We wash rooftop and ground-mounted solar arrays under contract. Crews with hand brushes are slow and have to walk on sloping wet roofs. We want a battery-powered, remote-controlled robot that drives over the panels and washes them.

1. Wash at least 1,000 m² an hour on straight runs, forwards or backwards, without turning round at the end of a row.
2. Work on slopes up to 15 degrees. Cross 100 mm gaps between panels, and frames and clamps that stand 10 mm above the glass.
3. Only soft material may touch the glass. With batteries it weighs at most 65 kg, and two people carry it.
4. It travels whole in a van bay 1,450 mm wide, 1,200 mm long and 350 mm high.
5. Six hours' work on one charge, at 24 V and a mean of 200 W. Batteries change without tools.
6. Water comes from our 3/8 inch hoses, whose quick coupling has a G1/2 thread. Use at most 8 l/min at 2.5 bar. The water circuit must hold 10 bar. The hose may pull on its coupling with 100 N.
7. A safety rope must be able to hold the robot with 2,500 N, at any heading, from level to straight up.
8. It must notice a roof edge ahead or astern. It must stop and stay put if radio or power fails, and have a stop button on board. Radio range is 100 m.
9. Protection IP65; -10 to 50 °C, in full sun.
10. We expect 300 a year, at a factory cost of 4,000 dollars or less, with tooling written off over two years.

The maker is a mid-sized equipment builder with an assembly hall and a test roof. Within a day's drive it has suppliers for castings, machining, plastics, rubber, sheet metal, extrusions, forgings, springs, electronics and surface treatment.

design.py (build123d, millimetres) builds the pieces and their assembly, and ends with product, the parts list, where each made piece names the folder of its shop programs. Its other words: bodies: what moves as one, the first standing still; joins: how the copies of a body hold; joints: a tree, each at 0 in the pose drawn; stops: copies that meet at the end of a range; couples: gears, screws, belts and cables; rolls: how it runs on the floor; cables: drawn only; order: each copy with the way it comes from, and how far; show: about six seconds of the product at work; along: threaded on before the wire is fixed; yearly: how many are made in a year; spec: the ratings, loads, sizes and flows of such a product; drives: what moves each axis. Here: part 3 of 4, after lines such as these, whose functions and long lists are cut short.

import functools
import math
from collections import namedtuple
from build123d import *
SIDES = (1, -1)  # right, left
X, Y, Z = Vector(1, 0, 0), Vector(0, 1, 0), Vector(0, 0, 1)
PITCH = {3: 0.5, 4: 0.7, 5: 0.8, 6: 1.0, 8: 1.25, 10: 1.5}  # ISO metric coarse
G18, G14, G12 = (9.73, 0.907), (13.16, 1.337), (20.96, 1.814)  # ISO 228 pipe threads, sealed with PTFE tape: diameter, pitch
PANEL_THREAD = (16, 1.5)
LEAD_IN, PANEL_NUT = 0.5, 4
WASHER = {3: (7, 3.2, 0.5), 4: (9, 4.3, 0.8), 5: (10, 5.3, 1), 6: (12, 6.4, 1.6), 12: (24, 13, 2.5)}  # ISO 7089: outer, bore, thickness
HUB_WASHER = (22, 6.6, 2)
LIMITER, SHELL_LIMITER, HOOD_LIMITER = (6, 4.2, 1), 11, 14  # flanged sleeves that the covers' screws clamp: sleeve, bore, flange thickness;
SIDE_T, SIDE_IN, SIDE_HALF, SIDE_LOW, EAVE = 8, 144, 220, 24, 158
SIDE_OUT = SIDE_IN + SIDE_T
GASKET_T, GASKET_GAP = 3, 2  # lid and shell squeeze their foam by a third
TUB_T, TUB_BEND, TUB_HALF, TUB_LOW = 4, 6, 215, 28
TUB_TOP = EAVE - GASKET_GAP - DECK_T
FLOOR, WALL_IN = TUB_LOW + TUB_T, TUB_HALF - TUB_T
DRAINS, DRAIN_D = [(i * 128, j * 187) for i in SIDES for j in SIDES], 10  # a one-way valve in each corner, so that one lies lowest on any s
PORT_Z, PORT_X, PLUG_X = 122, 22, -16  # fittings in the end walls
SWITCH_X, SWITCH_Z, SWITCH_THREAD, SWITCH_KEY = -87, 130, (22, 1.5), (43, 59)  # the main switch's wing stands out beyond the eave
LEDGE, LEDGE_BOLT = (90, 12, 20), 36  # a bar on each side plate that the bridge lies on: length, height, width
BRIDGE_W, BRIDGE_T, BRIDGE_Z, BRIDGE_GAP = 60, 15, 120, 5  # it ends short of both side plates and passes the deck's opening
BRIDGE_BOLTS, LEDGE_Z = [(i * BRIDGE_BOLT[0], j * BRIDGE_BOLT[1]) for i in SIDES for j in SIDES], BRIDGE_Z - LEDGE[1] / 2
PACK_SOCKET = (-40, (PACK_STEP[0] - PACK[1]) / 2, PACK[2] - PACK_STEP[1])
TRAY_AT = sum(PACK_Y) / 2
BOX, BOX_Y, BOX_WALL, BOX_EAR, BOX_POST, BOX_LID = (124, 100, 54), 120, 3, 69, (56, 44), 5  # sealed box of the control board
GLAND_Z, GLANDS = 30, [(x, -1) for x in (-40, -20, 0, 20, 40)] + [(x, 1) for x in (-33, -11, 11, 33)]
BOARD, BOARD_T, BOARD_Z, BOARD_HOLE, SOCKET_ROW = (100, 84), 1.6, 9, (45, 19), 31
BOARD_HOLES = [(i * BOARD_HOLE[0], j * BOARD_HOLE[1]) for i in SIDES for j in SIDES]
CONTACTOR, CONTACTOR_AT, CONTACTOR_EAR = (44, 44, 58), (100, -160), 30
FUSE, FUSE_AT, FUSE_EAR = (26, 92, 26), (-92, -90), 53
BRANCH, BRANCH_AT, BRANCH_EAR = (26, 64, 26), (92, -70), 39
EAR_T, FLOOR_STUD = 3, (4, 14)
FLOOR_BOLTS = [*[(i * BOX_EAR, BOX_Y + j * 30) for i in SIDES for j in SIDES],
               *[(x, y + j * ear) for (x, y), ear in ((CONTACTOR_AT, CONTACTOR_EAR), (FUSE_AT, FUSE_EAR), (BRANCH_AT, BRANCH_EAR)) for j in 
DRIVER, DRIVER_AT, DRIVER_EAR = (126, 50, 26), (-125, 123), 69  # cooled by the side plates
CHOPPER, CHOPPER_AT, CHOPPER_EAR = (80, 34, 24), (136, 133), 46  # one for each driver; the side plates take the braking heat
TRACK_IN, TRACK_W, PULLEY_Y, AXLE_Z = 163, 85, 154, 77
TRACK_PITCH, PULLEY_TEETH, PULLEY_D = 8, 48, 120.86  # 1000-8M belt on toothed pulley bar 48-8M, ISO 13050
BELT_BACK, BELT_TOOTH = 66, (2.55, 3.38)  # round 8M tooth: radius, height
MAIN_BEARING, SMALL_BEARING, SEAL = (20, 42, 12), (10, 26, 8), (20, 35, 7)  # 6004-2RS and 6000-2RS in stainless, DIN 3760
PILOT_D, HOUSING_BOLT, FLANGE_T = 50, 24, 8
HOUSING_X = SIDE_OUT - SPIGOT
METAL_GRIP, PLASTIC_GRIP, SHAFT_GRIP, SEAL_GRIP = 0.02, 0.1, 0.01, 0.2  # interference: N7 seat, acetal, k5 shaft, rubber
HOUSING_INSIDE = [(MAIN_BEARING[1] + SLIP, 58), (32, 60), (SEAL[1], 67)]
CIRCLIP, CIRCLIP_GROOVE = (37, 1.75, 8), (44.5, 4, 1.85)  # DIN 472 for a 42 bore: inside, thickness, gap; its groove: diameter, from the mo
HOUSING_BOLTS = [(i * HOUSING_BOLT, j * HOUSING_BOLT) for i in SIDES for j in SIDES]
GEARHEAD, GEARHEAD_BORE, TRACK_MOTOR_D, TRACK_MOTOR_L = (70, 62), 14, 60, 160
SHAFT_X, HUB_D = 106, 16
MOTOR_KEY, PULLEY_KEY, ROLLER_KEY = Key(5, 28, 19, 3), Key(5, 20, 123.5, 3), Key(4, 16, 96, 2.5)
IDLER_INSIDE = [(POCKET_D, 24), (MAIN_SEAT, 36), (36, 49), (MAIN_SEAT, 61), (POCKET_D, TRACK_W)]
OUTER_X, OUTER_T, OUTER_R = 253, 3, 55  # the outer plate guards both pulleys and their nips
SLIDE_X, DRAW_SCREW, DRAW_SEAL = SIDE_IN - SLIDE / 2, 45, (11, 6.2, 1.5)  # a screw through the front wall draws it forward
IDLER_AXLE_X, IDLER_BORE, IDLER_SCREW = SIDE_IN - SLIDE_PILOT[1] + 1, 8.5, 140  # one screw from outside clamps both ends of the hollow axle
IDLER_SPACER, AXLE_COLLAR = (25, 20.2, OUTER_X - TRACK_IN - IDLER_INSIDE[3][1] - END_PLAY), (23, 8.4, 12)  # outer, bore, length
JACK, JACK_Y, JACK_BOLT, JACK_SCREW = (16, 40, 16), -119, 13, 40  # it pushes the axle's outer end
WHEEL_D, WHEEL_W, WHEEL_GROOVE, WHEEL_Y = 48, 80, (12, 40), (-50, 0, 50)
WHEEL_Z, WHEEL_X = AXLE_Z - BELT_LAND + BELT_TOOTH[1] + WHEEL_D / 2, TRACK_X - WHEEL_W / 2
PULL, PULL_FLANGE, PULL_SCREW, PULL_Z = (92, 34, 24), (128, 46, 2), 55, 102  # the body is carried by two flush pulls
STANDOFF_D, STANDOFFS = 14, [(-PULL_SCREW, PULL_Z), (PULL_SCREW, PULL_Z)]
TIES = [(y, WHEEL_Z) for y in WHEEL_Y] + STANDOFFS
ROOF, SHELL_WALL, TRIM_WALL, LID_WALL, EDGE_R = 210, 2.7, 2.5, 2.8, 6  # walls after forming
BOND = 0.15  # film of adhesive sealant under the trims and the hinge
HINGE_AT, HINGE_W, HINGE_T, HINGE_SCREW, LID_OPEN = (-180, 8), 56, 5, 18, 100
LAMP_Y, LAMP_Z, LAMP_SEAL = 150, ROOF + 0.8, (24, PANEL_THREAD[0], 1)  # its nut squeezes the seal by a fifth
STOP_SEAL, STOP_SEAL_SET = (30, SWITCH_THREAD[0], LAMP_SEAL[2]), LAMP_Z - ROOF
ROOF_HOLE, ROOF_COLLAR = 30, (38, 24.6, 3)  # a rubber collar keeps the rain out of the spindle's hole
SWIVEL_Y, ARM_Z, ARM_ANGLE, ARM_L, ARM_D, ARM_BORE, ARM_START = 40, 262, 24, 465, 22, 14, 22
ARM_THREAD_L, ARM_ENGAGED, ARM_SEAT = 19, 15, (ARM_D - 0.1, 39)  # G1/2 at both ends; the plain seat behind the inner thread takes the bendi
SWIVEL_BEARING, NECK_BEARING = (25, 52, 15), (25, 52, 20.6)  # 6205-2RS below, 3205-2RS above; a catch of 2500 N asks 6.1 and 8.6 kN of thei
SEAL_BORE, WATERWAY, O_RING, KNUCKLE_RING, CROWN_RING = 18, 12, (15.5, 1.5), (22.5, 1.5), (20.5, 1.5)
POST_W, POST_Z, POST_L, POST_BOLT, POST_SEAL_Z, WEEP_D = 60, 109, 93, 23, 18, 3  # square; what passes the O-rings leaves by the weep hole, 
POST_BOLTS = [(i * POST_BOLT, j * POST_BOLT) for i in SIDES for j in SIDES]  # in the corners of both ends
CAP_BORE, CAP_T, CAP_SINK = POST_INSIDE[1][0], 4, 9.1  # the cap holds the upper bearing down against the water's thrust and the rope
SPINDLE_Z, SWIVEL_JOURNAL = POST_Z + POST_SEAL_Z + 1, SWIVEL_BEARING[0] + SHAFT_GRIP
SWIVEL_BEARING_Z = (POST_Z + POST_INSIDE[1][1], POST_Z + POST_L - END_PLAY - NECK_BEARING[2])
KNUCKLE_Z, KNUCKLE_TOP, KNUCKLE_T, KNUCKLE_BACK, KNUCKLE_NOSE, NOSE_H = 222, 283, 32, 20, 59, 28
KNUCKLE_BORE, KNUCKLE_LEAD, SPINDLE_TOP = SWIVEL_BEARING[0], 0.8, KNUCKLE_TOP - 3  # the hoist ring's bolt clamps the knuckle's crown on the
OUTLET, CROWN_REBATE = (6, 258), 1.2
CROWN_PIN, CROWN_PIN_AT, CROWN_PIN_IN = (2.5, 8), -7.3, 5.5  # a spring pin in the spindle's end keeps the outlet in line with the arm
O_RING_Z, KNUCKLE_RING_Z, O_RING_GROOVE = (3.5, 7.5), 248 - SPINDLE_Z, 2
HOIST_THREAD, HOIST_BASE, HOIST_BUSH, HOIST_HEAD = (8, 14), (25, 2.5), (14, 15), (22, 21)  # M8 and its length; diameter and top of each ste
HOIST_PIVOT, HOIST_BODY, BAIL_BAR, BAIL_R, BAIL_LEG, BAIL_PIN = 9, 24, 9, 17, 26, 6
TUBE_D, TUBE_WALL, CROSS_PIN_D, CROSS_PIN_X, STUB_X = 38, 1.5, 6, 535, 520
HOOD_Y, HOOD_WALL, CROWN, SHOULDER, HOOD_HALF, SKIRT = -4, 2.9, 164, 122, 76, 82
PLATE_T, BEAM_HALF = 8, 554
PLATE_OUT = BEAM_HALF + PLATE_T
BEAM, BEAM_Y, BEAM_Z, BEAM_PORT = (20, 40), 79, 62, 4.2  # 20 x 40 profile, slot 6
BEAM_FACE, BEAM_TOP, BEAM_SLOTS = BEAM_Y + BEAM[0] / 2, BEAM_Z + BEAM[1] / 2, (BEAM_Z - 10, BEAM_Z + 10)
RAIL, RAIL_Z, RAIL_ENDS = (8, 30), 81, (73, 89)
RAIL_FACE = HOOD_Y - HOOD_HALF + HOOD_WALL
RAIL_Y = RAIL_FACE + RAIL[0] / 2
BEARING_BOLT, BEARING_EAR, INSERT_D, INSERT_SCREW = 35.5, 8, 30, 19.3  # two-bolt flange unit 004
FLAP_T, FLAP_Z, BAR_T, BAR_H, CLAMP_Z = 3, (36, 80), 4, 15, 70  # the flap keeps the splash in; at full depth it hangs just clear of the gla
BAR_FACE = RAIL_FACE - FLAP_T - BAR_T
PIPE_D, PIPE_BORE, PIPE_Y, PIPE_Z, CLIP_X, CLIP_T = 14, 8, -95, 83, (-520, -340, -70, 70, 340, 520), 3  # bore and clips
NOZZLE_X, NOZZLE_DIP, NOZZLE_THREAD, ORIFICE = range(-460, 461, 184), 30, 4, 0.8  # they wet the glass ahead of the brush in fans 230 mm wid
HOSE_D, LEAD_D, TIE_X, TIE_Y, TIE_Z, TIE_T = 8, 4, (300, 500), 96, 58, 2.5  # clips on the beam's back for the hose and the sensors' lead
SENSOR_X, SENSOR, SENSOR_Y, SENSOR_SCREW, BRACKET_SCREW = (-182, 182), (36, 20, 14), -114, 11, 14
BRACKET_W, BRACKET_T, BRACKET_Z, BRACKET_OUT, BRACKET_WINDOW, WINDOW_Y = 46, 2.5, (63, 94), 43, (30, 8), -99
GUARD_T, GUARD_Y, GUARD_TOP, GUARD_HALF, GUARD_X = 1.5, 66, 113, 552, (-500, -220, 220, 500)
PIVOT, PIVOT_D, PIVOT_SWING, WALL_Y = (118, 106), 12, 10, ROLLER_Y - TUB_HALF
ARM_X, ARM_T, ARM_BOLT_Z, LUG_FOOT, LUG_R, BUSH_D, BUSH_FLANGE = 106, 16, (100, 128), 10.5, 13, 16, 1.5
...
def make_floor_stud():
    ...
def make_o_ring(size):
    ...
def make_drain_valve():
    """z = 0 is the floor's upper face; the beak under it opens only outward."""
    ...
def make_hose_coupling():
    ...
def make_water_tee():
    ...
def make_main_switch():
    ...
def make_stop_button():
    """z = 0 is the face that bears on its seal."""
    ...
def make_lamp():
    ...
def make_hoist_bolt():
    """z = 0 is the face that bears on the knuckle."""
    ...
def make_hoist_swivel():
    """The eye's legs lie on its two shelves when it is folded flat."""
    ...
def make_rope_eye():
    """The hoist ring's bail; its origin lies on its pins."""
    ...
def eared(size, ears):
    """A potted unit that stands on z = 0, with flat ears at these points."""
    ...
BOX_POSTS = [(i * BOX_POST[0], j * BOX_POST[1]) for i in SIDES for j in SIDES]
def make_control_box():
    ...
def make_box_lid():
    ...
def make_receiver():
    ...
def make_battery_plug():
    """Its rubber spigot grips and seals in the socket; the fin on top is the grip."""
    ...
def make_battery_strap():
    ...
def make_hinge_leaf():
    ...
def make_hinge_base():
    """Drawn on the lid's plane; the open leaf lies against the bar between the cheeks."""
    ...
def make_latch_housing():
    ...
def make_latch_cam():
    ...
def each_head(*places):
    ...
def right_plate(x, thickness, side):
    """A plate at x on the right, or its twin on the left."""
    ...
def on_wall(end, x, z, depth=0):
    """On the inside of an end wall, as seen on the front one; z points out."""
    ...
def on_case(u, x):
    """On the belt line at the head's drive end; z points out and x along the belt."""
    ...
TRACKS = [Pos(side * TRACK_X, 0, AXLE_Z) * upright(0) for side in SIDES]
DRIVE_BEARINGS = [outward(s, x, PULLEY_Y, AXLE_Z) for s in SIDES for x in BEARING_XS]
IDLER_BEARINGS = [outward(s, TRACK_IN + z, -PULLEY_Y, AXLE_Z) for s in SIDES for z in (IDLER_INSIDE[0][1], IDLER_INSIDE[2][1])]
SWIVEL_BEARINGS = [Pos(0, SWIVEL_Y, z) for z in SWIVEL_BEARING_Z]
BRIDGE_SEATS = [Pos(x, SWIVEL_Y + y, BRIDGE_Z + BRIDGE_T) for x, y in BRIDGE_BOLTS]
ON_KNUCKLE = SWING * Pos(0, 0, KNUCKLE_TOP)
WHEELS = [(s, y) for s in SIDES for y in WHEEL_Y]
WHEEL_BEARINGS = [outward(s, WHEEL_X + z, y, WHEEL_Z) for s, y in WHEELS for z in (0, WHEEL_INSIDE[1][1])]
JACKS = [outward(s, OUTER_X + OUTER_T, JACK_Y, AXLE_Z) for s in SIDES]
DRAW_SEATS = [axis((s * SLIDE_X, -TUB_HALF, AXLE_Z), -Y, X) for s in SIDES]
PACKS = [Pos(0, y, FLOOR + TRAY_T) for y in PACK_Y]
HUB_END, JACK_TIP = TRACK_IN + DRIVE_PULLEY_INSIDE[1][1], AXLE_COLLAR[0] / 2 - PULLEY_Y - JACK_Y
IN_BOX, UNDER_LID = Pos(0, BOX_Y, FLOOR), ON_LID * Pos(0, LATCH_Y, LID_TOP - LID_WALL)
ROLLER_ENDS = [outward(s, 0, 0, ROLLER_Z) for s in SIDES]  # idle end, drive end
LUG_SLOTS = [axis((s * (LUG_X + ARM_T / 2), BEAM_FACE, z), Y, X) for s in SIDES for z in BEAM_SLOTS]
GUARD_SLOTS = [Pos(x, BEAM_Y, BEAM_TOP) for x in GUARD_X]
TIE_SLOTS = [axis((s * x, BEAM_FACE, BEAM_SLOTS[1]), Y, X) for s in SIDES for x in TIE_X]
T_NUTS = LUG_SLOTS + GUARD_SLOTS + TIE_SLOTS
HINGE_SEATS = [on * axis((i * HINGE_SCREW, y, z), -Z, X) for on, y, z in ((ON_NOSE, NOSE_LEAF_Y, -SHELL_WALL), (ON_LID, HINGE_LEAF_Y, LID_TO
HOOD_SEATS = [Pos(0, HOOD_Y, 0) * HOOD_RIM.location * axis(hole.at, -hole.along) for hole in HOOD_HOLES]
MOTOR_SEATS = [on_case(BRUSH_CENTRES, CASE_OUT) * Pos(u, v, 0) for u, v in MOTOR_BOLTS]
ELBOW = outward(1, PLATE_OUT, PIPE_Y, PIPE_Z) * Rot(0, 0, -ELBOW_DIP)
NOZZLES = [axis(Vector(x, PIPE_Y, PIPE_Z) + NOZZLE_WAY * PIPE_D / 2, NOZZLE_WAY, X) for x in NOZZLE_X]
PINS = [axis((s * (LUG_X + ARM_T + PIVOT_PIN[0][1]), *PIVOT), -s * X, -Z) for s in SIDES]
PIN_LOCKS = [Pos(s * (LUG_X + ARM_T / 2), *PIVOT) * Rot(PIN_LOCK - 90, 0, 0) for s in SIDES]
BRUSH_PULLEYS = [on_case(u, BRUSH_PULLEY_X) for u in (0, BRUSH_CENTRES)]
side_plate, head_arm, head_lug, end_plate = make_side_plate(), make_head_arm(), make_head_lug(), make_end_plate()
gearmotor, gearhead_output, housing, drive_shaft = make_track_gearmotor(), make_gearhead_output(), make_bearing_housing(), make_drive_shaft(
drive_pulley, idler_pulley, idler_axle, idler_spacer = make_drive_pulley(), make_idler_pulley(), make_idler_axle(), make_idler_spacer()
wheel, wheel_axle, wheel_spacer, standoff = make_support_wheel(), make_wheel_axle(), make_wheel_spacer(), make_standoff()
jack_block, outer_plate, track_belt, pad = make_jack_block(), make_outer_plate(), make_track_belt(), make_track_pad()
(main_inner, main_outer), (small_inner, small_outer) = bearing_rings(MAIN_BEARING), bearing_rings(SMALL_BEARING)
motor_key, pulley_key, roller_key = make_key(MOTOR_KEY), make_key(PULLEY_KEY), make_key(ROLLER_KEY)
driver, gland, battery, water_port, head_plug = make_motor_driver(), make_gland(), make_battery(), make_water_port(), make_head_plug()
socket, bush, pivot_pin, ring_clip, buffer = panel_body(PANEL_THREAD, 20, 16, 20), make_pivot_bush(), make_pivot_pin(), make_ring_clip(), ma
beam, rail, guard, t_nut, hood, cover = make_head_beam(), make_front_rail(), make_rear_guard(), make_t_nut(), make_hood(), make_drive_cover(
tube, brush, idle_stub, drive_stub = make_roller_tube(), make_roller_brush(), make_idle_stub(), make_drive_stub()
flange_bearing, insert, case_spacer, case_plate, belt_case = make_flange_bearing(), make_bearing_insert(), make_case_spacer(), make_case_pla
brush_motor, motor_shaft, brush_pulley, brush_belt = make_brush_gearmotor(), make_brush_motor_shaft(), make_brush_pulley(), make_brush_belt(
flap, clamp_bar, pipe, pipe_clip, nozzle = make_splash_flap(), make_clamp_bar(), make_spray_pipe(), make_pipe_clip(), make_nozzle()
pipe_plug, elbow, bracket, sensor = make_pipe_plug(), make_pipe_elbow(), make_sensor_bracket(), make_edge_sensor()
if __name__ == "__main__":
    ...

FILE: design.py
    corner_plate, axle_collar, pull, floor_stud = make_corner_plate(), make_axle_collar(), make_flush_pull(), make_floor_stud()
    hose_clip, lead_clip = make_line_clip(HOSE_D), make_line_clip(LEAD_D)
    shell_limiter, hood_limiter = make_limiter(SHELL_LIMITER, SHELL_WALL + GASKET_GAP), make_limiter(HOOD_LIMITER, HOOD_WALL)
    (swivel_inner, swivel_outer), (neck_inner, neck_outer) = bearing_rings(SWIVEL_BEARING), bearing_rings(NECK_BEARING)
    o_ring, drain_valve, circlip = make_o_ring(O_RING), make_drain_valve(), make_circlip()
    axle_slide, battery_plug, ledge, chopper = make_axle_slide(), make_battery_plug(), make_ledge(), eared(CHOPPER, [(i * CHOPPER_EAR, 0) for i in SIDES])
    assembly = Compound(children=[
        Location((0, 0, 0)) * make_tub(),  # Tub-1
        *[right_plate(SIDE_IN, SIDE_T, s) * side_plate for s in SIDES],  # Side plate
        *[place * corner_plate for place in each_head(*[axis((s * ARM_MID, WALL_Y + TUB_T, sum(ARM_BOLT_Z) / 2), Y, s * X) for s in SIDES])],  # Corner plate
        Location((0, 0, TUB_TOP)) * make_deck(),  # Deck-1
        *[Location((x, y, FLOOR)) * drain_valve for x, y in DRAINS],  # Drain valve
        Location((0, TRAY_AT, FLOOR)) * make_battery_tray(),  # Battery tray-1
        *[outward(s, SIDE_IN, SWIVEL_Y, LEDGE_Z) * ledge for s in SIDES],  # Ledge
        *[outward(s, SIDE_OUT, SWIVEL_Y + i * LEDGE_BOLT, LEDGE_Z) * screw("ISO4762", 6, 25) for s in SIDES for i in SIDES],  # Ledge screw
        Location((0, SWIVEL_Y, BRIDGE_Z)) * make_bridge(),  # Bridge-1
        *[seat * washer(*WASHER[6]) for seat in BRIDGE_SEATS],  # Bridge washer
        *[seat * Pos(0, 0, WASHER[6][2]) * screw("ISO4762", 6, 30) for seat in BRIDGE_SEATS],  # Bridge screw

        *[outward(s, SIDE_IN, PULLEY_Y, AXLE_Z) * gearmotor for s in SIDES],  # Track gearmotor
        *[outward(s, SIDE_IN, PULLEY_Y, AXLE_Z) * gearhead_output for s in SIDES],  # Gearhead output
        *[outward(s, HOUSING_X, PULLEY_Y, AXLE_Z) * housing for s in SIDES],  # Bearing housing
        *[outward(s, SIDE_OUT + FLANGE_T, PULLEY_Y + u, AXLE_Z + v) * screw("ISO4762", 5, 25) for s in SIDES for u, v in HOUSING_BOLTS],  # Housing screw
        *[place * main_outer for place in DRIVE_BEARINGS],  # Drive bearing outer
        *[place * main_inner for place in DRIVE_BEARINGS],  # Drive bearing inner
        *[outward(s, HOUSING_X + CIRCLIP_GROOVE[1], PULLEY_Y, AXLE_Z) * circlip for s in SIDES],  # Circlip
        *[outward(s, HOUSING_X + HOUSING_INSIDE[1][1], PULLEY_Y, AXLE_Z) * washer(SEAL[1] + SEAL_GRIP, SEAL[0], SEAL[2]) for s in SIDES],  # Shaft seal
        *[outward(s, SHAFT_X, PULLEY_Y, AXLE_Z) * drive_shaft for s in SIDES],  # Drive shaft
        *[outward(s, SHAFT_X, PULLEY_Y + GEARHEAD_BORE / 2 - MOTOR_KEY.depth, AXLE_Z) * motor_key for s in SIDES],  # Motor key
        *[outward(s, SHAFT_X, PULLEY_Y + HUB_D / 2 - PULLEY_KEY.depth, AXLE_Z) * pulley_key for s in SIDES],  # Pulley key
        *[outward(s, TRACK_IN, PULLEY_Y, AXLE_Z) * drive_pulley for s in SIDES],  # Drive pulley
        *[outward(s, HUB_END, PULLEY_Y, AXLE_Z) * washer(*HUB_WASHER) for s in SIDES],  # Hub washer
        *[outward(s, HUB_END + HUB_WASHER[2], PULLEY_Y, AXLE_Z) * screw("ISO7380", 6, 12) for s in SIDES],  # Hub screw

        *[outward(s, IDLER_AXLE_X, -PULLEY_Y, AXLE_Z) * idler_axle for s in SIDES],  # Idler axle
        *[outward(s, TRACK_IN, -PULLEY_Y, AXLE_Z) * Rot(0, 0, 180 / PULLEY_TEETH) * idler_pulley for s in SIDES],  # Idler pulley
        *[place * main_outer for place in IDLER_BEARINGS],  # Idler bearing outer
        *[place * main_inner for place in IDLER_BEARINGS],  # Idler bearing inner
        *[outward(s, TRACK_IN + IDLER_INSIDE[3][1], -PULLEY_Y, AXLE_Z) * idler_spacer for s in SIDES],  # Idler spacer
        *[outward(s, SLIDE_X, -PULLEY_Y, AXLE_Z) * axle_slide for s in SIDES],  # Axle slide
        *[seat * washer(*DRAW_SEAL) for seat in DRAW_SEATS],  # Draw seal
        *[seat * Pos(0, 0, DRAW_SEAL[2]) * screw("ISO7380", 6, DRAW_SCREW) for seat in DRAW_SEATS],  # Draw screw
        *[outward(s, OUTER_X + OUTER_T, -PULLEY_Y, AXLE_Z) * axle_collar for s in SIDES],  # Axle collar
        *[outward(s, OUTER_X + OUTER_T + AXLE_COLLAR[2], -PULLEY_Y, AXLE_Z) * screw("ISO4762", 8, IDLER_SCREW) for s in SIDES],  # Idler screw
        *[jack * jack_block for jack in JACKS],  # Jack block
        *[jack * axis((0, i * JACK_BOLT, -OUTER_T), -Z) * screw("ISO7380", 5, 16) for jack in JACKS for i in SIDES],  # Block screw
        *[jack * axis((JACK_TIP + JACK_SCREW, 0, JACK[2] / 2), X, Y) * screw("ISO7380", 6, JACK_SCREW) for jack in JACKS],  # Jack screw
        *[jack * axis((JACK[0] / 2, 0, JACK[2] / 2), X, Y) * nut(6, 3) for jack in JACKS],  # Jack nut

        *[outward(s, SIDE_OUT, y, WHEEL_Z) * wheel_axle for s, y in WHEELS],  # Wheel axle
        *[outward(s, WHEEL_X, y, WHEEL_Z) * wheel for s, y in WHEELS],  # Support wheel
        *[place * small_outer for place in WHEEL_BEARINGS],  # Wheel bearing outer
        *[place * small_inner for place in WHEEL_BEARINGS],  # Wheel bearing inner
        *[outward(s, WHEEL_X + WHEEL_W, y, WHEEL_Z) * wheel_spacer for s, y in WHEELS],  # Wheel spacer
        *[outward(s, SIDE_OUT, y, z) * standoff for s in SIDES for y, z in STANDOFFS],  # Standoff
        *[inward(s, SIDE_IN, y, z) * screw("ISO4762", 6, 20) for s in SIDES for y, z in TIES],  # Axle screw
        *[right_plate(OUTER_X, OUTER_T, s) * outer_plate for s in SIDES],  # Outer plate
        *[outward(s, OUTER_X + OUTER_T, 0, PULL_Z) * pull for s in SIDES],  # Flush pull
        *[outward(s, OUTER_X + OUTER_T + (PULL_FLANGE[2] if z == PULL_Z else 0), y, z) * screw("ISO7380", 6, 16) for s in SIDES for y, z in TIES],  # Plate screw
        *[track * track_belt for track in TRACKS],  # Track belt
        *[track * place * axis((BELT_BACK, 0, 0), X, Z) * pad for track in TRACKS for place in PAD_PLACES],  # Track pad

        *[inward(s, SIDE_IN, *DRIVER_AT) * driver for s in SIDES],  # Motor driver
        *[inward(s, SIDE_IN - EAR_T, DRIVER_AT[0] + i * DRIVER_EAR, DRIVER_AT[1]) * screw("ISO7380", 4, 10) for s in SIDES for i in SIDES],  # Driver screw
        *[inward(s, SIDE_IN, *CHOPPER_AT) * chopper for s in SIDES],  # Brake chopper
        *[inward(s, SIDE_IN - EAR_T, CHOPPER_AT[0] + i * CHOPPER_EAR, CHOPPER_AT[1]) * screw("ISO7380", 4, 10) for s in SIDES for i in SIDES],  # Chopper screw
        IN_BOX * make_control_box(),  # Control box-1
        IN_BOX * Pos(0, 0, BOARD_Z) * make_control_board(),  # Control board-1
        *[IN_BOX * Pos(x, y, BOARD_Z + BOARD_T) * screw("ISO7380", 3, 6) for x, y in BOARD_HOLES],  # Board screw
        *[IN_BOX * axis((x, way * BOX[1] / 2, GLAND_Z), way * Y, Z) * gland for x, way in GLANDS],  # Gland
        IN_BOX * Pos(0, 0, BOX[2]) * make_box_lid(),  # Box lid-1
        *[IN_BOX * Pos(x, y, BOX[2] + BOX_LID) * screw("ISO4762", 3, 10) for x, y in BOX_POSTS],  # Box screw
        IN_BOX * Pos(-22, 0, BOX[2] + BOX_LID) * make_receiver(),  # Receiver-1
        Location((*CONTACTOR_AT, FLOOR)) * eared(CONTACTOR, [(0, j * CONTACTOR_EAR) for j in SIDES]),  # Contactor-1
        Location((*FUSE_AT, FLOOR)) * eared(FUSE, [(0, j * FUSE_EAR) for j in SIDES]),  # Fuse block-1
        Location((*BRANCH_AT, FLOOR)) * eared(BRANCH, [(0, j * BRANCH_EAR) for j in SIDES]),  # Branch fuse block-1
        *[Location((x, y, TUB_LOW)) * floor_stud for x, y in FLOOR_BOLTS],  # Floor stud
        *[Location((x, y, FLOOR + EAR_T)) * nut(4, 3.2, 1.8) for x, y in FLOOR_BOLTS],  # Floor nut
        *[place * battery for place in PACKS],  # Battery
        *[place * Pos(PACK_SOCKET) * battery_plug for place in PACKS],  # Battery plug
        Location((0, TRAY_AT, FLOOR)) * make_battery_strap(),  # Battery strap-1
        on_wall(ENDS[0], SWITCH_X, SWITCH_Z) * make_main_switch(),  # Main switch-1
        ON_STERN * washer(*STOP_SEAL),  # Button seal-1
        ON_STERN * Pos(0, 0, STOP_SEAL_SET) * make_stop_button(),  # Stop button-1
        on_wall(ENDS[0], SWITCH_X, SWITCH_Z, TUB_T) * nut(SWITCH_THREAD[0], PANEL_NUT),  # Switch nut-1
        ON_STERN * axis((0, 0, -SHELL_WALL), -Z, X) * nut(SWITCH_THREAD[0], PANEL_NUT),  # Switch nut-2
        *[on_wall(end, PLUG_X, PORT_Z) * socket for end in ENDS],  # Head socket
        *[on_wall(end, PLUG_X, PORT_Z, 20) * head_plug for end in ENDS],  # Head plug
        *[on_wall(end, PORT_X, PORT_Z) * water_port for end in ENDS],  # Water port
        *[on_wall(end, x, PORT_Z, TUB_T) * nut(PANEL_THREAD[0], PANEL_NUT) for end in ENDS for x in (PLUG_X, PORT_X)],  # Port nut

        Location((0, SWIVEL_Y, POST_Z)) * make_swivel_post(),  # Swivel post-1
        *[axis((x, SWIVEL_Y + y, BRIDGE_Z), -Z, X) * screw("ISO4762", 6, 30) for x, y in POST_BOLTS],  # Post screw
        axis((0, SWIVEL_Y, POST_Z), -Z, X) * make_water_tee(),  # Water tee-1
        SWIVEL_BEARINGS[0] * swivel_outer,  # Swivel bearing outer-1
        SWIVEL_BEARINGS[0] * swivel_inner,  # Swivel bearing inner-1
        SWIVEL_BEARINGS[1] * neck_outer,  # Neck bearing outer-1
        SWIVEL_BEARINGS[1] * neck_inner,  # Neck bearing inner-1
        Location((0, SWIVEL_Y, POST_Z + POST_L)) * make_bearing_cap(),  # Bearing cap-1
        *[Location((x, SWIVEL_Y + y, POST_Z + POST_L + CAP_T)) * screw("ISO10642", 4, 12) for x, y in POST_BOLTS],  # Cap screw
        SWING * Pos(0, 0, SPINDLE_Z) * make_spindle(),  # Spindle-1
        *[SWING * Pos(0, 0, SPINDLE_Z + z) * o_ring for z in O_RING_Z],  # O-ring
        SWING * Pos(0, 0, SPINDLE_Z + KNUCKLE_RING_Z) * make_o_ring(KNUCKLE_RING),  # Knuckle O-ring-1
        SWING * Pos(0, 0, SPINDLE_TOP - CROWN_REBATE / 2) * make_o_ring(CROWN_RING),  # Crown O-ring-1
        SWING * Pos(CROWN_PIN_AT, 0, SPINDLE_TOP - CROWN_PIN_IN) * washer(CROWN_PIN[0], 1.5, CROWN_PIN[1]),  # Crown pin-1
        SWING * axis((0, KNUCKLE_T / 2, KNUCKLE_Z), -Y, X) * make_swivel_knuckle(),  # Swivel knuckle-1
        ON_KNUCKLE * make_hoist_bolt(),  # Hoist bolt-1
        ON_KNUCKLE * make_hoist_swivel(),  # Hoist swivel-1
        ON_KNUCKLE * Pos(0, 0, HOIST_PIVOT) * make_rope_eye(),  # Rope eye-1
        SWING * axis((ARM_START, 0, ARM_Z), X) * make_hose_arm(),  # Hose arm-1
        SWING * axis((ARM_START + ARM_L, 0, ARM_Z), X) * make_hose_coupling(),  # Hose coupling-1

        SHELL_RIM.location * make_shell(),  # Shell-1
        Location((0, 0, EAVE - GASKET_T)) * make_shell_gasket(),  # Shell gasket-1
        *[Location((x, y, EAVE + SHELL_WALL)) * shell_limiter for x, y in SHELL_SCREWS],  # Shell sleeve
        *[Location((x, y, EAVE + SHELL_WALL + LIMITER[2])) * screw("ISO7380", 4, 20) for x, y in SHELL_SCREWS],  # Shell screw
        Location((0, SWIVEL_Y, ROOF)) * washer(*ROOF_COLLAR),  # Post collar-1
        SHELL_RIM.location * make_right_trim(),  # Right trim-1
        SHELL_RIM.location * make_left_trim(),  # Left trim-1
        Location((0, LAMP_Y, ROOF)) * washer(*LAMP_SEAL),  # Lamp seal-1
        Location((0, LAMP_Y, LAMP_Z)) * make_lamp(),  # Lamp-1
        axis((0, LAMP_Y, ROOF - SHELL_WALL), -Z, X) * nut(PANEL_THREAD[0], PANEL_NUT),  # Lamp nut-1
        ON_LID * make_lid_gasket(),  # Lid gasket-1
        ON_LID * Pos(0, 0, GASKET_GAP) * make_lid(),  # Lid-1
        ON_LID * make_hinge_base(),  # Hinge base-1
        ON_LID * make_hinge_leaf(),  # Hinge leaf-1
        *[seat * washer(*WASHER[3]) for seat in HINGE_SEATS],  # Hinge washer
        *[seat * Pos(0, 0, WASHER[3][2]) * screw("ISO7380", 3, 8) for seat in HINGE_SEATS],  # Hinge screw
        UNDER_LID * make_latch_housing(),  # Latch housing-1
        UNDER_LID * make_latch_cam(),  # Latch cam-1
        UNDER_LID * Pos(0, 0, LID_WALL) * washer(22, PANEL_THREAD[0], 3),  # Latch ring-1

        *[place * head_arm for place in each_head(*[right_plate(ARM_X, ARM_T, s) for s in SIDES])],  # Head arm
        *[place * screw("ISO7380", 8, 25) for place in each_head(*[axis((s * ARM_MID, WALL_Y + TUB_T + SIDE_T, z), Y, X) for s in SIDES for z in ARM_BOLT_Z])],  # Arm screw
        *[place * bush for place in each_head(*[inward(s, ARM_X + ARM_T + BUSH_FLANGE, *PIVOT) for s in SIDES])],  # Pivot bush
        *[place * screw("ISO4017", 8, HEIGHT_SCREW) for place in each_head(*[axis((s * ARM_MID, BEAM_FACE + HEIGHT_SCREW, BEAM_Z), Y, Z) for s in SIDES])],  # Height screw
        *[place * nut(8, 4) for place in each_head(*[axis((s * ARM_MID, TOE[1], BEAM_Z), Y, Z) for s in SIDES])],  # Height nut
        *[place * buffer for place in each_head(*[Pos(s * ARM_MID, *BUFFER_AT) * Rot(-PIVOT_SWING, 0, 0) for s in SIDES])],  # Buffer
        *[place * pivot_pin for place in each_head(*PINS)],  # Pivot pin
        *[place * screw("ISO4026", 5, 6) for place in each_head(*[lock * Pos(0, 0, PIVOT_PIN[1][0] / 2 + 6) for lock in PIN_LOCKS])],  # Pin screw
        *[place * washer(*WASHER[12]) for place in each_head(*[pin * Pos(0, 0, PIN_HOLE[1] - PIN_HOLE[0] / 2 - WASHER[12][2]) for pin in PINS])],  # Pin washer
        *[place * ring_clip for place in each_head(*[pin * Pos(0, 0, PIN_HOLE[1]) for pin in PINS])],  # Ring clip

        *[place * beam for place in each_head(Pos(0, BEAM_Y, BEAM_Z))],  # Head beam
        *[place * t_nut for place in each_head(*T_NUTS)],  # T-nut
        *[place * head_lug for place in each_head(*[right_plate(LUG_X, ARM_T, s) for s in SIDES])],  # Head lug
        *[place * Pos(0, 0, LUG_FOOT) * screw("ISO4762", 5, 16) for place in each_head(*LUG_SLOTS)],  # Lug screw
        *[head * guard for head in HEADS],  # Rear guard
        *[place * Pos(0, 0, GUARD_T) * washer(*WASHER[5]) for place in each_head(*GUARD_SLOTS)],  # Guard washer
        *[place * Pos(0, 0, GUARD_T + WASHER[5][2]) * screw("ISO7380", 5, 8) for place in each_head(*GUARD_SLOTS)],  # Guard screw
        *[place * hose_clip for place in each_head(*[Pos(x, 0, 0) for x in TIE_X])],  # Hose clip
        *[place * lead_clip for place in each_head(*[Pos(-x, 0, 0) for x in TIE_X])],  # Lead clip
        *[place * Pos(0, 0, TIE_T) * screw("ISO7380", 5, 8) for place in each_head(*TIE_SLOTS)],  # Tie screw
        *[place * rail for place in each_head(Pos(0, RAIL_Y, RAIL_Z))],  # Front rail
        *[place * end_plate for place in each_head(*[right_plate(BEAM_HALF, PLATE_T, s) for s in SIDES])],  # End plate
        *[place * screw("ISO4762", 5, 20) for place in each_head(*[outward(s, PLATE_OUT, BEAM_Y, z) for s in SIDES for z in BEAM_SLOTS])],  # Beam screw
        *[place * screw("ISO4762", 4, 16) for place in each_head(*[outward(s, PLATE_OUT, RAIL_Y, z) for s in SIDES for z in RAIL_ENDS])],  # Rail screw
        *[place * flange_bearing for place in each_head(*[end * Pos(0, 0, PLATE_OUT) for end in ROLLER_ENDS])],  # Flange bearing
        *[place * screw("ISO4762", 8, 16) for place in each_head(*[end * Pos(i * BEARING_BOLT, 0, PLATE_OUT + BEARING_EAR) for end in ROLLER_ENDS for i in SIDES])],  # Bearing screw
        *[place * insert for place in each_head(*[end * Pos(0, 0, PLATE_OUT) for end in ROLLER_ENDS])],  # Bearing insert
        *[place * screw("ISO4026", 5, 5) for place in each_head(*[end * axis((0, INSERT_D / 2, PLATE_OUT + INSERT_SCREW), Y) for end in ROLLER_ENDS])],  # Insert screw
        *[place * tube for place in each_head(BELT_LINE)],  # Roller tube
        *[place * brush for place in each_head(BELT_LINE)],  # Roller brush
        *[place * idle_stub for place in each_head(BELT_LINE * axis((STUB_X, 0, 0), X, Y))],  # Idle stub
        *[place * drive_stub for place in each_head(on_case(0, STUB_X))],  # Drive stub
        *[place * washer(CROSS_PIN_D, 3.6, 50) for place in each_head(*[BELT_LINE * axis((s * CROSS_PIN_X, -25, 0), Y) for s in SIDES])],  # Cross pin
        *[place * case_spacer for place in each_head(*[outward(-1, PLATE_OUT, y, z) for y, z in SPACERS])],  # Case spacer
        *[place * case_plate for place in each_head(CASE_PLANE.location)],  # Case plate
        *[place * screw("ISO10642", 5, 40) for place in each_head(*[outward(-1, CASE_OUT, y, z) for y, z in SPACERS])],  # Spacer screw
        *[place * brush_motor for place in each_head(on_case(BRUSH_CENTRES, CASE_X))],  # Brush gearmotor
        *[place * motor_shaft for place in each_head(on_case(BRUSH_CENTRES, CASE_X))],  # Brush motor shaft
        *[place * washer(*WASHER[4]) for place in each_head(*MOTOR_SEATS)],  # Motor washer
        *[place * Pos(0, 0, WASHER[4][2]) * screw("ISO4017", 4, 16) for place in each_head(*MOTOR_SEATS)],  # Motor screw
        *[place * roller_key for place in each_head(on_case(6 - ROLLER_KEY.depth, STUB_X))],  # Roller key
        *[place * brush_pulley for place in each_head(*BRUSH_PULLEYS)],  # Brush pulley
        *[place * axis((-12, 0, PULLEY_SCREW), -X) * screw("ISO4026", 4, 6) for place in each_head(*BRUSH_PULLEYS)],  # Pulley screw
        *[place * brush_belt for place in each_head(on_case(BRUSH_CENTRES / 2, BRUSH_PULLEY_X + 2))],  # Brush belt
        *[place * belt_case for place in each_head(on_case(0, CASE_OUT))],  # Belt case
        *[place * screw("ISO4762", 4, 45) for place in each_head(*[on_case(u, CASE_OUT + CASE_H) for u in CASE_BOSSES])],  # Case screw
        *[place * flap for place in each_head(flat_on(RAIL_FACE, -1))],  # Splash flap
        *[place * clamp_bar for place in each_head(Pos(0, 0, CLAMP_Z) * flat_on(RAIL_FACE - FLAP_T, -1))],  # Clamp bar
        *[place * pipe for place in each_head(Pos(0, PIPE_Y, PIPE_Z))],  # Spray pipe
        *[place * pipe_clip for place in each_head(*[Pos(x, 0, 0) for x in CLIP_X])],  # Pipe clip

        *[place * screw("ISO7380", 4, 16) for place in each_head(*[axis((x, BAR_FACE - CLIP_T, CLAMP_Z), -Y) for x in CLIP_X])],  # Clip screw
        *[place * nozzle for place in each_head(*NOZZLES)],  # Nozzle
        *[place * pipe_plug for place in each_head(outward(-1, PLATE_OUT, PIPE_Y, PIPE_Z))],  # Pipe plug
        *[place * elbow for place in each_head(ELBOW)],  # Pipe elbow
        *[place * bracket for place in each_head(*[Pos(x, 0, 0) for x in SENSOR_X])],  # Sensor bracket
        *[place * screw("ISO7380", 4, 16) for place in each_head(*[axis((x + i * BRACKET_SCREW, BAR_FACE - BRACKET_T, CLAMP_Z), -Y) for x in SENSOR_X for i in SIDES])],  # Bracket screw
        *[place * sensor for place in each_head(*[Pos(x, SENSOR_Y, BRACKET_Z[1] - BRACKET_T) for x in SENSOR_X])],  # Edge sensor
        *[place * screw("ISO7380", 3, 8) for place in each_head(*[Pos(x + i * SENSOR_SCREW, SENSOR_Y, BRACKET_Z[1]) for x in SENSOR_X for i in SIDES])],  # Sensor screw
        *[place * hood for place in each_head(Pos(0, HOOD_Y, 0) * HOOD_RIM.location)],  # Hood
        *[place * hood_limiter for place in each_head(*HOOD_SEATS)],  # Hood sleeve
        *[place * Pos(0, 0, LIMITER[2]) * screw("ISO7380", 4, 10) for place in each_head(*HOOD_SEATS)],  # Hood screw
        *[place * cover for place in each_head(COVER_RIM.location)],  # Drive cover
        *[place * washer(*COVER_SEAL) for place in each_head(*[axis(point, way) for point, way in COVER_SCREWS])],  # Cover washer
        *[place * screw("ISO7380", 4, 10) for place in each_head(*[axis(point + way * COVER_SEAL_SET, way) for point, way in COVER_SCREWS])],  # Cover screw
    ])


# ================================================================ product
def named(piece, count, group=0):
    """The copies of a piece in one of several like groups."""
    return [f"{piece}-{group * count + k + 1}" for k in range(count)]


def kit(group, **counts):
    return [copy for piece, count in counts.items() for copy in named(piece.replace("_", " ").replace("T nut", "T-nut"), count, group)]


def at(place, point=(0, 0, 0)):
    return [round(v, 3) for v in (place * Pos(point)).position]


def toward(place, way):
    return [round(v, 5) for v in (place * Pos(way)).position - place.position]


def put(copies, way=None, travel=30, **more):
    step = {"put": [copies] if isinstance(copies, str) else copies, **more}
    return {**step, "from": [round(v, 5) for v in way], "travel": travel} if way else step


def made(name, material, finish, **more):
    return {name: {"folder": name.lower().replace(" ", "_"), "material": material, "finish": finish, **more}}


def bought(what, *names, **more):
    return {name: {"bought": what, **more} for name in names}


def thread(male, size, start, end):
    d, pitch = size if isinstance(size, tuple) else (size, PITCH[size])
    return {"male": male, "d": d, "pitch": pitch, "from": list(start), "to": list(end)}


def on_axis(male, size, start, end):
    return [thread(male, size, (0, 0, start), (0, 0, end))]


def cable(d, finish, *runs):
    """Each run is (body, place, corners); the cable rounds the corners with a little over three diameters of radius."""
    corners = [(body, Vector(at(place, p))) for body, place, points in runs for p in points]
    through = []
    for k, (body, p) in enumerate(corners):
        ways = [(b[1] - a[1]).normalized() for a, b in zip(corners[max(k - 1, 0):k + 1], corners[max(k - 1, 0) + 1:k + 2])]
        cut = 3.1 * d * math.tan(math.radians(ways[0].get_angle(ways[-1])) / 2)
        for point, way in [(p - ways[0] * cut, ways[0]), (p + ways[-1] * cut, ways[-1])][:2 if cut > 0.5 else 1]:
            if not through or math.dist(through[-1][1], tuple(point)) > 1.5:
                through.append([body, [round(v, 2) for v in point], [round(v, 4) for v in way]])
    return {"d": d, "finish": finish, "through": through}


def inside(d, finish, *points):
    return cable(d, finish, ("frame", Pos(), points))


def from_board(gland, *points, d=4):
    """From the socket behind that gland, out through it and on along points."""
    (x, way), z = GLANDS[gland], FLOOR + GLAND_Z
    y = BOX_Y + way * SOCKET_ROW
    return inside(d, "grey rubber", (x, y, FLOOR + BOARD_Z + BOARD_T), (x, y, z), *points)


TRACK_NAMES, HEAD_NAMES, WHEEL_NAMES = ("right", "left"), ("front", "rear"), ("front", "middle", "rear")
AL, SHEET_AL, STAINLESS, POM = "aluminium 6061-T6", "aluminium 5052-H32", "stainless steel 303", "acetal (POM)"
BLACK, ANODISED, BLACK_PLASTIC, WHITE, ORANGE = "black paint", "black anodised", "black plastic", "white plastic", "#ffa812 plastic"
TRACK_DRIVE = "brushless geared motor 24 V 100 W, right-angle 50:1, hollow output, Hall sensors, spring brake, IP65"
BRUSH_DRIVE = "brushless geared motor 24 V 150 W, 10:1, Hall sensors, IP65"
HINGE, LATCH = "torque hinge 56 mm, 1 N m", "quarter-turn cam latch 16 mm"
FLANGE_UNIT = "sealed two-bolt flange bearing unit SUFL004"
HOIST_RING = "stainless swivel hoist ring M8, 300 kg in every direction"

pieces = {
    **made("Tub", SHEET_AL, BLACK), **made("Side plate", SHEET_AL, BLACK), **made("Corner plate", SHEET_AL, BLACK), **made("Battery tray", SHEET_AL, BLACK), **made("Bridge", AL, "aluminium"),
    **made("Deck", SHEET_AL, BLACK), **made("Ledge", AL, "aluminium"), **made("Axle slide", AL, ANODISED),
    **made("Bearing housing", AL, ANODISED), **made("Drive shaft", STAINLESS, "stainless steel"), **made("Drive pulley", AL, ANODISED), **made("Idler pulley", AL, ANODISED),
    **made("Idler axle", STAINLESS, "stainless steel"), **made("Idler spacer", AL, "aluminium"), **made("Axle collar", AL, ANODISED), **made("Jack block", AL, ANODISED),
    **made("Wheel axle", STAINLESS, "stainless steel"), **made("Support wheel", POM, BLACK_PLASTIC), **made("Wheel spacer", AL, "aluminium"),
    **made("Standoff", AL, ANODISED), **made("Outer plate", SHEET_AL, BLACK), **made("Track pad", "rubber CR", "black rubber"),
    **made("Control board", "FR4", "green"), **made("Swivel post", AL, ANODISED), **made("Bearing cap", SHEET_AL, ANODISED), **made("Spindle", "stainless steel 420", "stainless steel"),
    **made("Swivel knuckle", AL, "aluminium", threads=[thread(False, G12, (KNUCKLE_THREAD_X, KNUCKLE_RISE, KNUCKLE_T / 2), (ARM_START - 2, KNUCKLE_RISE, KNUCKLE_T / 2))]),
    **made("Hose arm", AL, "aluminium", threads=[*on_axis(True, G12, 0, ARM_THREAD_L - 3), *on_axis(True, G12, ARM_L, ARM_L - ARM_THREAD_L + 3)]),
    **made("Shell", "ASA", BLACK_PLASTIC), **made("Right trim", "ASA", ORANGE), **made("Left trim", "ASA", ORANGE),
    **made("Lid", "ASA", "#2c2f38 plastic"), **made("Lid gasket", "foam", "black rubber"), **made("Shell gasket", "foam", "black rubber"),
    **made("Head arm", AL, ANODISED), **made("Head lug", AL, ANODISED), **made("Pivot bush", POM, BLACK_PLASTIC), **made("Pivot pin", STAINLESS, "stainless steel"),
    **made("Head beam", "aluminium 6063-T6", ANODISED), **made("Front rail", AL, ANODISED), **made("Rear guard", SHEET_AL, ANODISED), **made("End plate", SHEET_AL, ANODISED),
    **made("Roller tube", AL, "aluminium"), **made("Idle stub", STAINLESS, "stainless steel"), **made("Drive stub", STAINLESS, "stainless steel"),
    **made("Case spacer", AL, ANODISED), **made("Case plate", SHEET_AL, ANODISED), **made("Belt case", "ASA", BLACK_PLASTIC),
    **made("Splash flap", "rubber EPDM", "black rubber"), **made("Clamp bar", AL, ANODISED), **made("Spray pipe", AL, ANODISED),
    **made("Sensor bracket", SHEET_AL, ANODISED), **made("Hood", "ASA", WHITE), **made("Drive cover", "ASA", WHITE),

    **bought(TRACK_DRIVE, "Track gearmotor", finish=BLACK, grams=2300, threads=[thread(False, 5, (x, y, 0), (x, y, -12)) for x, y in HOUSING_BOLTS]),
    **bought(TRACK_DRIVE, "Gearhead output", finish="steel", grams=150),
    **bought(BRUSH_DRIVE, "Brush gearmotor", finish=BLACK, grams=1500, threads=[thread(False, 4, (x, y, 0), (x, y, -10)) for x, y in MOTOR_BOLTS]),
    **bought(BRUSH_DRIVE, "Brush motor shaft", finish="steel", grams=55),
    **bought("BEARING 6004", "Drive bearing outer", "Drive bearing inner", "Idler bearing outer", "Idler bearing inner"),
    **bought("BEARING 6000", "Wheel bearing outer", "Wheel bearing inner"),
    **bought("BEARING 6205", "Swivel bearing outer", "Swivel bearing inner"),
    **{name: {"bought": "double-row ball bearing 3205-2RS, 25 x 52 x 20.6", "finish": "stainless steel", "grams": grams} for name, grams in (("Neck bearing outer", 115), ("Neck bearing inner", 65))},
    **{name: {"bought": "ORING {}x{}".format(*size), "material": "rubber EPDM"} for name, size in (("O-ring", O_RING), ("Knuckle O-ring", KNUCKLE_RING), ("Crown O-ring", CROWN_RING))},
    **bought("spring pin ISO 8752 2.5 x 8", "Crown pin", finish="stainless steel", material="stainless spring steel 301"),
    **bought("internal circlip DIN 472 42 x 1.75", "Circlip", finish="stainless steel", material="stainless spring steel 301", flexible=True),
    **bought(FLANGE_UNIT, "Flange bearing", finish="stainless steel", grams=130),
    **bought(FLANGE_UNIT, "Bearing insert", finish="stainless steel", grams=65, threads=[thread(False, 5, (0, 10, INSERT_SCREW), (0, INSERT_D / 2, INSERT_SCREW))]),
    **bought("rotary shaft lip seal DIN 3760 20 x 35 x 7", "Shaft seal", finish="black rubber", material="rubber NBR", grams=8),
    **{name: {"bought": f"parallel key DIN 6885 A {k.w} x {k.w} x {k.length}", "finish": "stainless steel", "material": "stainless steel 304"}
       for name, k in (("Motor key", MOTOR_KEY), ("Pulley key", PULLEY_KEY), ("Roller key", ROLLER_KEY))},
    **bought("neoprene timing belt 1000-8M-85, non-marking, with guide ridge and ground back", "Track belt", finish="white rubber", material="rubber CR", grams=800),
    **bought("timing belt 360-5M-15", "Brush belt", finish="black rubber", material="rubber CR", grams=20),
    **bought("timing pulley 24-5M-15, bore 12 with keyway", "Brush pulley", finish="aluminium", grams=55, threads=[thread(False, 4, (-6, 0, PULLEY_SCREW), (-13, 0, PULLEY_SCREW))]),
    **bought("tufted nylon roller brush sleeve 130 x 1100 on a black PP core, bore 38", "Roller brush", finish="#1d1d28 plastic", material="PP", grams=1700),
    **bought("spring pin ISO 8752 6 x 50", "Cross pin", finish="stainless steel", material="stainless spring steel 301"),
    **bought("ring clip pin 2.5 mm", "Ring clip", finish="stainless steel", material="stainless spring steel 301"),
    **bought("large washer ISO 7094 M6", "Hub washer", finish="stainless steel", material="stainless steel 304"),
    **{name: {"bought": f"flanged compression limiter M4, flange {flange} mm", "finish": "stainless steel", "material": "stainless steel 304"}
       for name, flange in (("Shell sleeve", SHELL_LIMITER), ("Hood sleeve", HOOD_LIMITER))},
    **bought("flush pull handle 128 x 46", "Flush pull", finish=BLACK, material="aluminium A380"),
    **bought("T-nut M5 for slot 6", "T-nut", finish="stainless steel", material="stainless steel 304", threads=on_axis(False, 5, -0.6, -5.4)),
    **bought("lithium battery pack 24 V 26 Ah (7S6P 21700) IP65 with protection board, thermistor and 50 A socket", "Battery", finish="#27408b plastic", grams=3500),
    **bought("push-in battery plug 50 A IP67, moulded onto its lead", "Battery plug", finish="black rubber", material="rubber CR", grams=30),
    **bought("hook-and-loop strap 25 mm", "Battery strap", finish="black fabric", material="fabric", flexible=True, grams=20),
    **bought("two-channel brushless motor driver 24 V, 2 x 15 A, brake output, isolated enable input, potted IP65", "Motor driver", finish="aluminium", grams=340),
    **bought("brake chopper 24 V with its 3.3 ohm 50 W resistor and thermal cut-out, potted IP65", "Brake chopper", finish="aluminium", grams=130),
    **bought("sealed DC contactor 100 A, coil 12 V", "Contactor", finish=BLACK_PLASTIC, grams=240),
    **bought("sealed battery junction block with an ideal diode and a 40 A fuse for each of two packs", "Fuse block", finish=BLACK_PLASTIC, grams=130),
    **bought("sealed fuse block with minus bar: 2 x 30 A, 1 x 3 A", "Branch fuse block", finish=BLACK_PLASTIC, grams=80),
    **bought("die-cast enclosure IP65 124 x 100 x 59 with gasket", "Control box", finish="light grey paint", material="aluminium A380", grams=330, threads=[
        *[thread(False, 3, (x, y, top), (x, y, top - 7)) for points, top in ((BOX_POSTS, BOX[2]), (BOARD_HOLES, BOARD_Z)) for x, y in points],
        *[thread(False, (12, 1.5), (x, way * BOX[1] / 2, GLAND_Z), (x, way * (BOX[1] / 2 - BOX_WALL), GLAND_Z)) for x, way in GLANDS]]),
    **bought("gasketed lid of the die-cast enclosure", "Box lid", finish="light grey paint", material="aluminium A380", grams=120),
    **bought("radio receiver 2.4 GHz 5 V with aerial, sealed", "Receiver", finish=BLACK_PLASTIC, grams=35),
    **bought("battery main switch 24 V 100 A IP67 with long key", "Main switch", finish="#2b2b55 plastic", grams=95, threads=on_axis(True, SWITCH_THREAD, 0, 13)),
    **bought("emergency stop button 22 mm IP65, 40 mm mushroom", "Stop button", finish="#c0281e plastic", grams=50, threads=on_axis(True, SWITCH_THREAD, 0, -16)),
    **bought("LED signal lamp 12 V 1 W IP67", "Lamp", finish=WHITE, grams=15, threads=on_axis(True, PANEL_THREAD, 0, -16)),
    **bought("keyed panel socket M16 IP67, 3 poles of 15 A and 9 signal poles", "Head socket", finish="stainless steel", grams=30, threads=on_axis(True, PANEL_THREAD, 0, 20)),
    **bought("keyed plug M16 IP67 moulded onto two leads, 3 poles of 15 A and 9 signal poles", "Head plug", finish=BLACK_PLASTIC, grams=25, threads=on_axis(False, PANEL_THREAD, 0, -8)),
    **bought("laser edge sensor 12 V IP67", "Edge sensor", finish="dark grey plastic", grams=25, threads=[thread(False, 3, (i * SENSOR_SCREW, 0, 0), (i * SENSOR_SCREW, 0, -7)) for i in SIDES]),
    **bought("panel nut M16 x 1.5", "Port nut", "Lamp nut", finish="stainless steel", material="stainless steel 304", threads=on_axis(False, PANEL_THREAD, 0, PANEL_NUT)),
    **bought("panel nut M22 x 1.5", "Switch nut", finish="stainless steel", material="stainless steel 304", threads=on_axis(False, SWITCH_THREAD, 0, PANEL_NUT)),
    **bought("ring nut M16 x 1.5", "Latch ring", finish=BLACK, material="zinc", threads=on_axis(False, PANEL_THREAD, 0, 3)),
    **bought(LATCH, "Latch housing", finish=BLACK, material="zinc", threads=on_axis(True, PANEL_THREAD, 0, LID_WALL + 3.5)),
    **bought(LATCH, "Latch cam", finish=BLACK, material="zinc"),
    **bought(HINGE, "Hinge leaf", finish=BLACK, material="zinc", threads=[thread(False, 3, (i * HINGE_SCREW, HINGE_LEAF_Y, LID_TOP), (i * HINGE_SCREW, HINGE_LEAF_Y, LID_TOP + HINGE_T)) for i in SIDES]),
    **bought(HINGE, "Hinge base", finish=BLACK, material="zinc", threads=[
        thread(False, 3, *[at(ON_LID.inverse() * ON_NOSE, (i * HINGE_SCREW, NOSE_LEAF_Y, z)) for z in (BOND, HINGE_T)]) for i in SIDES]),
    **bought(HOIST_RING, "Hoist bolt", finish="stainless steel", material="stainless steel 316", threads=on_axis(True, HOIST_THREAD[0], 0, -HOIST_THREAD[1])),
    **bought(HOIST_RING, "Hoist swivel", "Rope eye", finish="stainless steel", material="stainless steel 316"),
    **bought("hose quick coupling G1/2 for 3/8 inch hose", "Hose coupling", finish="#12905c plastic", material="acetal (POM)", threads=on_axis(False, G12, 0, -ARM_ENGAGED)),
    **bought("push-in tee G1/4 for 8 mm hose", "Water tee", finish="stainless steel", material="stainless steel 316", threads=on_axis(True, G14, 0, -10)),
    **bought("push-in bulkhead elbow M16 for 8 mm hose", "Water port", finish="stainless steel", material="stainless steel 316", threads=on_axis(True, PANEL_THREAD, 0, 14)),
    **bought("push-in elbow G1/8 for 8 mm hose", "Pipe elbow", finish=BLACK_PLASTIC, material="acetal (POM)", threads=on_axis(True, G18, 0, -7)),
    **bought("sealing plug G1/8", "Pipe plug", finish=BLACK_PLASTIC, material="acetal (POM)", threads=on_axis(True, G18, 0, -7)),
    **bought("flat fan nozzle M5, 130 degrees", "Nozzle", finish=BLACK_PLASTIC, material="acetal (POM)", threads=on_axis(True, 5, 0, -NOZZLE_THREAD)),
    **bought("rubber sealing washer 4 x 9 x 1", "Cover washer", finish="black rubber", material="rubber EPDM"),
    **bought("rubber sealing washer 16 x 24 x 1", "Lamp seal", finish="black rubber", material="rubber EPDM"),
    **bought("rubber sealing washer 22 x 30 x 1", "Button seal", finish="black rubber", material="rubber EPDM"),
    **bought("self-adhesive rubber collar for 25 mm pipe", "Post collar", finish="black rubber", material="rubber EPDM"),
    **bought("duckbill drain valve for a 10 mm hole", "Drain valve", finish="black rubber", material="rubber EPDM"),
    **bought("bonded sealing washer M6", "Draw seal", finish="stainless steel", material="stainless steel 304"),
    **{name: {"bought": f"nylon clip {d} mm", "finish": BLACK_PLASTIC, "material": "PA6"} for name, d in (("Pipe clip", PIPE_D), ("Hose clip", HOSE_D), ("Lead clip", LEAD_D))},
    **bought("GLAND M12", "Gland"), **bought("FOOT 10x3", "Buffer"),
    **{name: {"bought": size, "finish": "stainless steel"} for size, names in {  # all A2 stainless; screws without a locknut have a nylon locking patch
        "ISO7089 M3": ["Hinge washer"], "ISO7089 M4": ["Motor washer"], "ISO7089 M5": ["Guard washer"], "ISO7089 M6": ["Bridge washer"], "ISO7089 M12": ["Pin washer"],
        "ISO10511 M4": ["Floor nut"], "ISO4035 M6": ["Jack nut"], "ISO4035 M8": ["Height nut"], "STUD M{}x{}".format(*FLOOR_STUD): ["Floor stud"],
        "ISO4762 M3x10": ["Box screw"], "ISO4762 M4x16": ["Rail screw"], "ISO4762 M4x45": ["Case screw"],
        "ISO4762 M5x16": ["Lug screw"], "ISO4762 M5x20": ["Beam screw"], "ISO4762 M5x25": ["Housing screw"],
        f"ISO7380 M6x{DRAW_SCREW}": ["Draw screw"], "ISO4762 M6x25": ["Ledge screw"], "ISO4762 M6x30": ["Bridge screw", "Post screw"], f"ISO4762 M8x{IDLER_SCREW}": ["Idler screw"], "ISO7380 M4x20": ["Shell screw"],
        "ISO4762 M6x20": ["Axle screw"], "ISO4762 M8x16": ["Bearing screw"], "ISO7380 M3x6": ["Board screw"], "ISO7380 M3x8": ["Hinge screw", "Sensor screw"],
        "ISO7380 M4x10": ["Driver screw", "Chopper screw", "Hood screw", "Cover screw"], "ISO7380 M4x16": ["Clip screw", "Bracket screw"],
        "ISO7380 M5x8": ["Guard screw", "Tie screw"], "ISO7380 M5x16": ["Block screw"], "ISO7380 M6x16": ["Plate screw"], "ISO7380 M6x12": ["Hub screw"], "ISO7380 M8x25": ["Arm screw"],
        "ISO10642 M4x12": ["Cap screw"], "ISO10642 M5x40": ["Spacer screw"], "ISO4017 M4x16": ["Motor screw"], f"ISO7380 M6x{JACK_SCREW}": ["Jack screw"], f"ISO4017 M8x{HEIGHT_SCREW}": ["Height screw"],
        "ISO4026 M5x5": ["Insert screw"], "ISO4026 M5x6": ["Pin screw"], "ISO4026 M4x6": ["Pulley screw"]}.items() for name in names},
}

bodies = {"frame": ["Tub-1"], "latch": ["Latch cam-1"], "hoist swivel": ["Hoist swivel-1"], "rope eye": ["Rope eye-1"],
          "hose arm": [*kit(0, Spindle=1, Swivel_bearing_inner=1, Neck_bearing_inner=1, Swivel_knuckle=1, Crown_pin=1, Hoist_bolt=1, Hose_arm=1, Hose_coupling=1),
                       *named("O-ring", len(O_RING_Z)), "Knuckle O-ring-1", "Crown O-ring-1"],
          "lid": ["Lid-1", "Hinge leaf-1", "Latch housing-1", "Latch ring-1", *kit(1, Hinge_washer=2, Hinge_screw=2)]}
joints = [
    {"name": "hose swivel", "type": "hinge", "on": "frame", "moves": "hose arm", "at": [0, SWIVEL_Y, SWIVEL_BEARING_Z[1]], "axis": [0, 0, 1], "holds_by": "load"},
    {"name": "rope swivel", "type": "hinge", "on": "hose arm", "moves": "hoist swivel", "at": at(ON_KNUCKLE, (0, 0, HOIST_PIVOT)), "axis": [0, 0, 1], "holds_by": "load"},
    {"name": "rope tilt", "type": "hinge", "on": "hoist swivel", "moves": "rope eye", "at": at(ON_KNUCKLE, (0, 0, HOIST_PIVOT)), "axis": toward(ON_KNUCKLE, -Y), "range": [0, 180],
     "holds_by": "load"},
    {"name": "lid", "type": "hinge", "on": "frame", "moves": "lid", "at": at(ON_LID, (0, *HINGE_AT)), "axis": [1, 0, 0], "range": [0, LID_OPEN],
     "after": {"latch": 90}, "holds_by": ["Hinge leaf-1", "Hinge base-1"]},
    {"name": "latch", "type": "hinge", "on": "lid", "moves": "latch", "at": at(UNDER_LID), "axis": toward(ON_LID, Z), "range": [0, 90],
     "holds_by": ["Latch cam-1", "Latch housing-1"]}]
joins = [["Tub-1", "Side plate-1", "weld"], ["Tub-1", "Side plate-2", "weld"], ["Battery tray-1", "Tub-1", "weld"],  # TIG, stitched; the outer seams are then run with sealant
         *[["Deck-1", other, "weld"] for other in ("Tub-1", *named("Side plate", 2))], *[[valve, "Tub-1", "press"] for valve in named("Drain valve", len(DRAINS))],
         *[[copy, "Spindle-1", "press"] for copy in ("Swivel bearing inner-1", "Neck bearing inner-1", "Crown pin-1")], *[[f"Battery plug-{n}", f"Battery-{n}", "press"] for n in (1, 2)],
         *[[plate, other, "weld"] for plate, side in zip(named("Corner plate", 4), (1, 2, 2, 1)) for other in ("Tub-1", f"Side plate-{side}")],
         *[[stud, "Tub-1", "press"] for stud in named("Floor stud", len(FLOOR_BOLTS))], *[[copy, "Shell-1", "glue"] for copy in ("Post collar-1", "Shell gasket-1")],
         ["Right trim-1", "Shell-1", "glue"], ["Left trim-1", "Shell-1", "glue"], ["Lid gasket-1", "Shell-1", "glue"], ["Receiver-1", "Box lid-1", "glue"],  # sealant; foam tape
         ["Battery strap-1", "Battery tray-1", "tie"], *[[copy, "Battery strap-1", "tie"] for copy in named("Battery", 2)]]  # the strap is shut by hook and loop, and opens by hand
stops = [{"joint": "lid", "at": LID_OPEN, "between": ["Hinge leaf-1", "Hinge base-1"]},
         *[{"joint": "rope tilt", "at": angle, "between": ["Rope eye-1", "Hoist swivel-1"]} for angle in (0, 180)]]
FULL_DEPTH = round(360 * BACK_OUT / PITCH[8])
couples, drives, cables, track_steps, belt_steps, arm_steps, head_steps = [], [], [], [], [], [], []
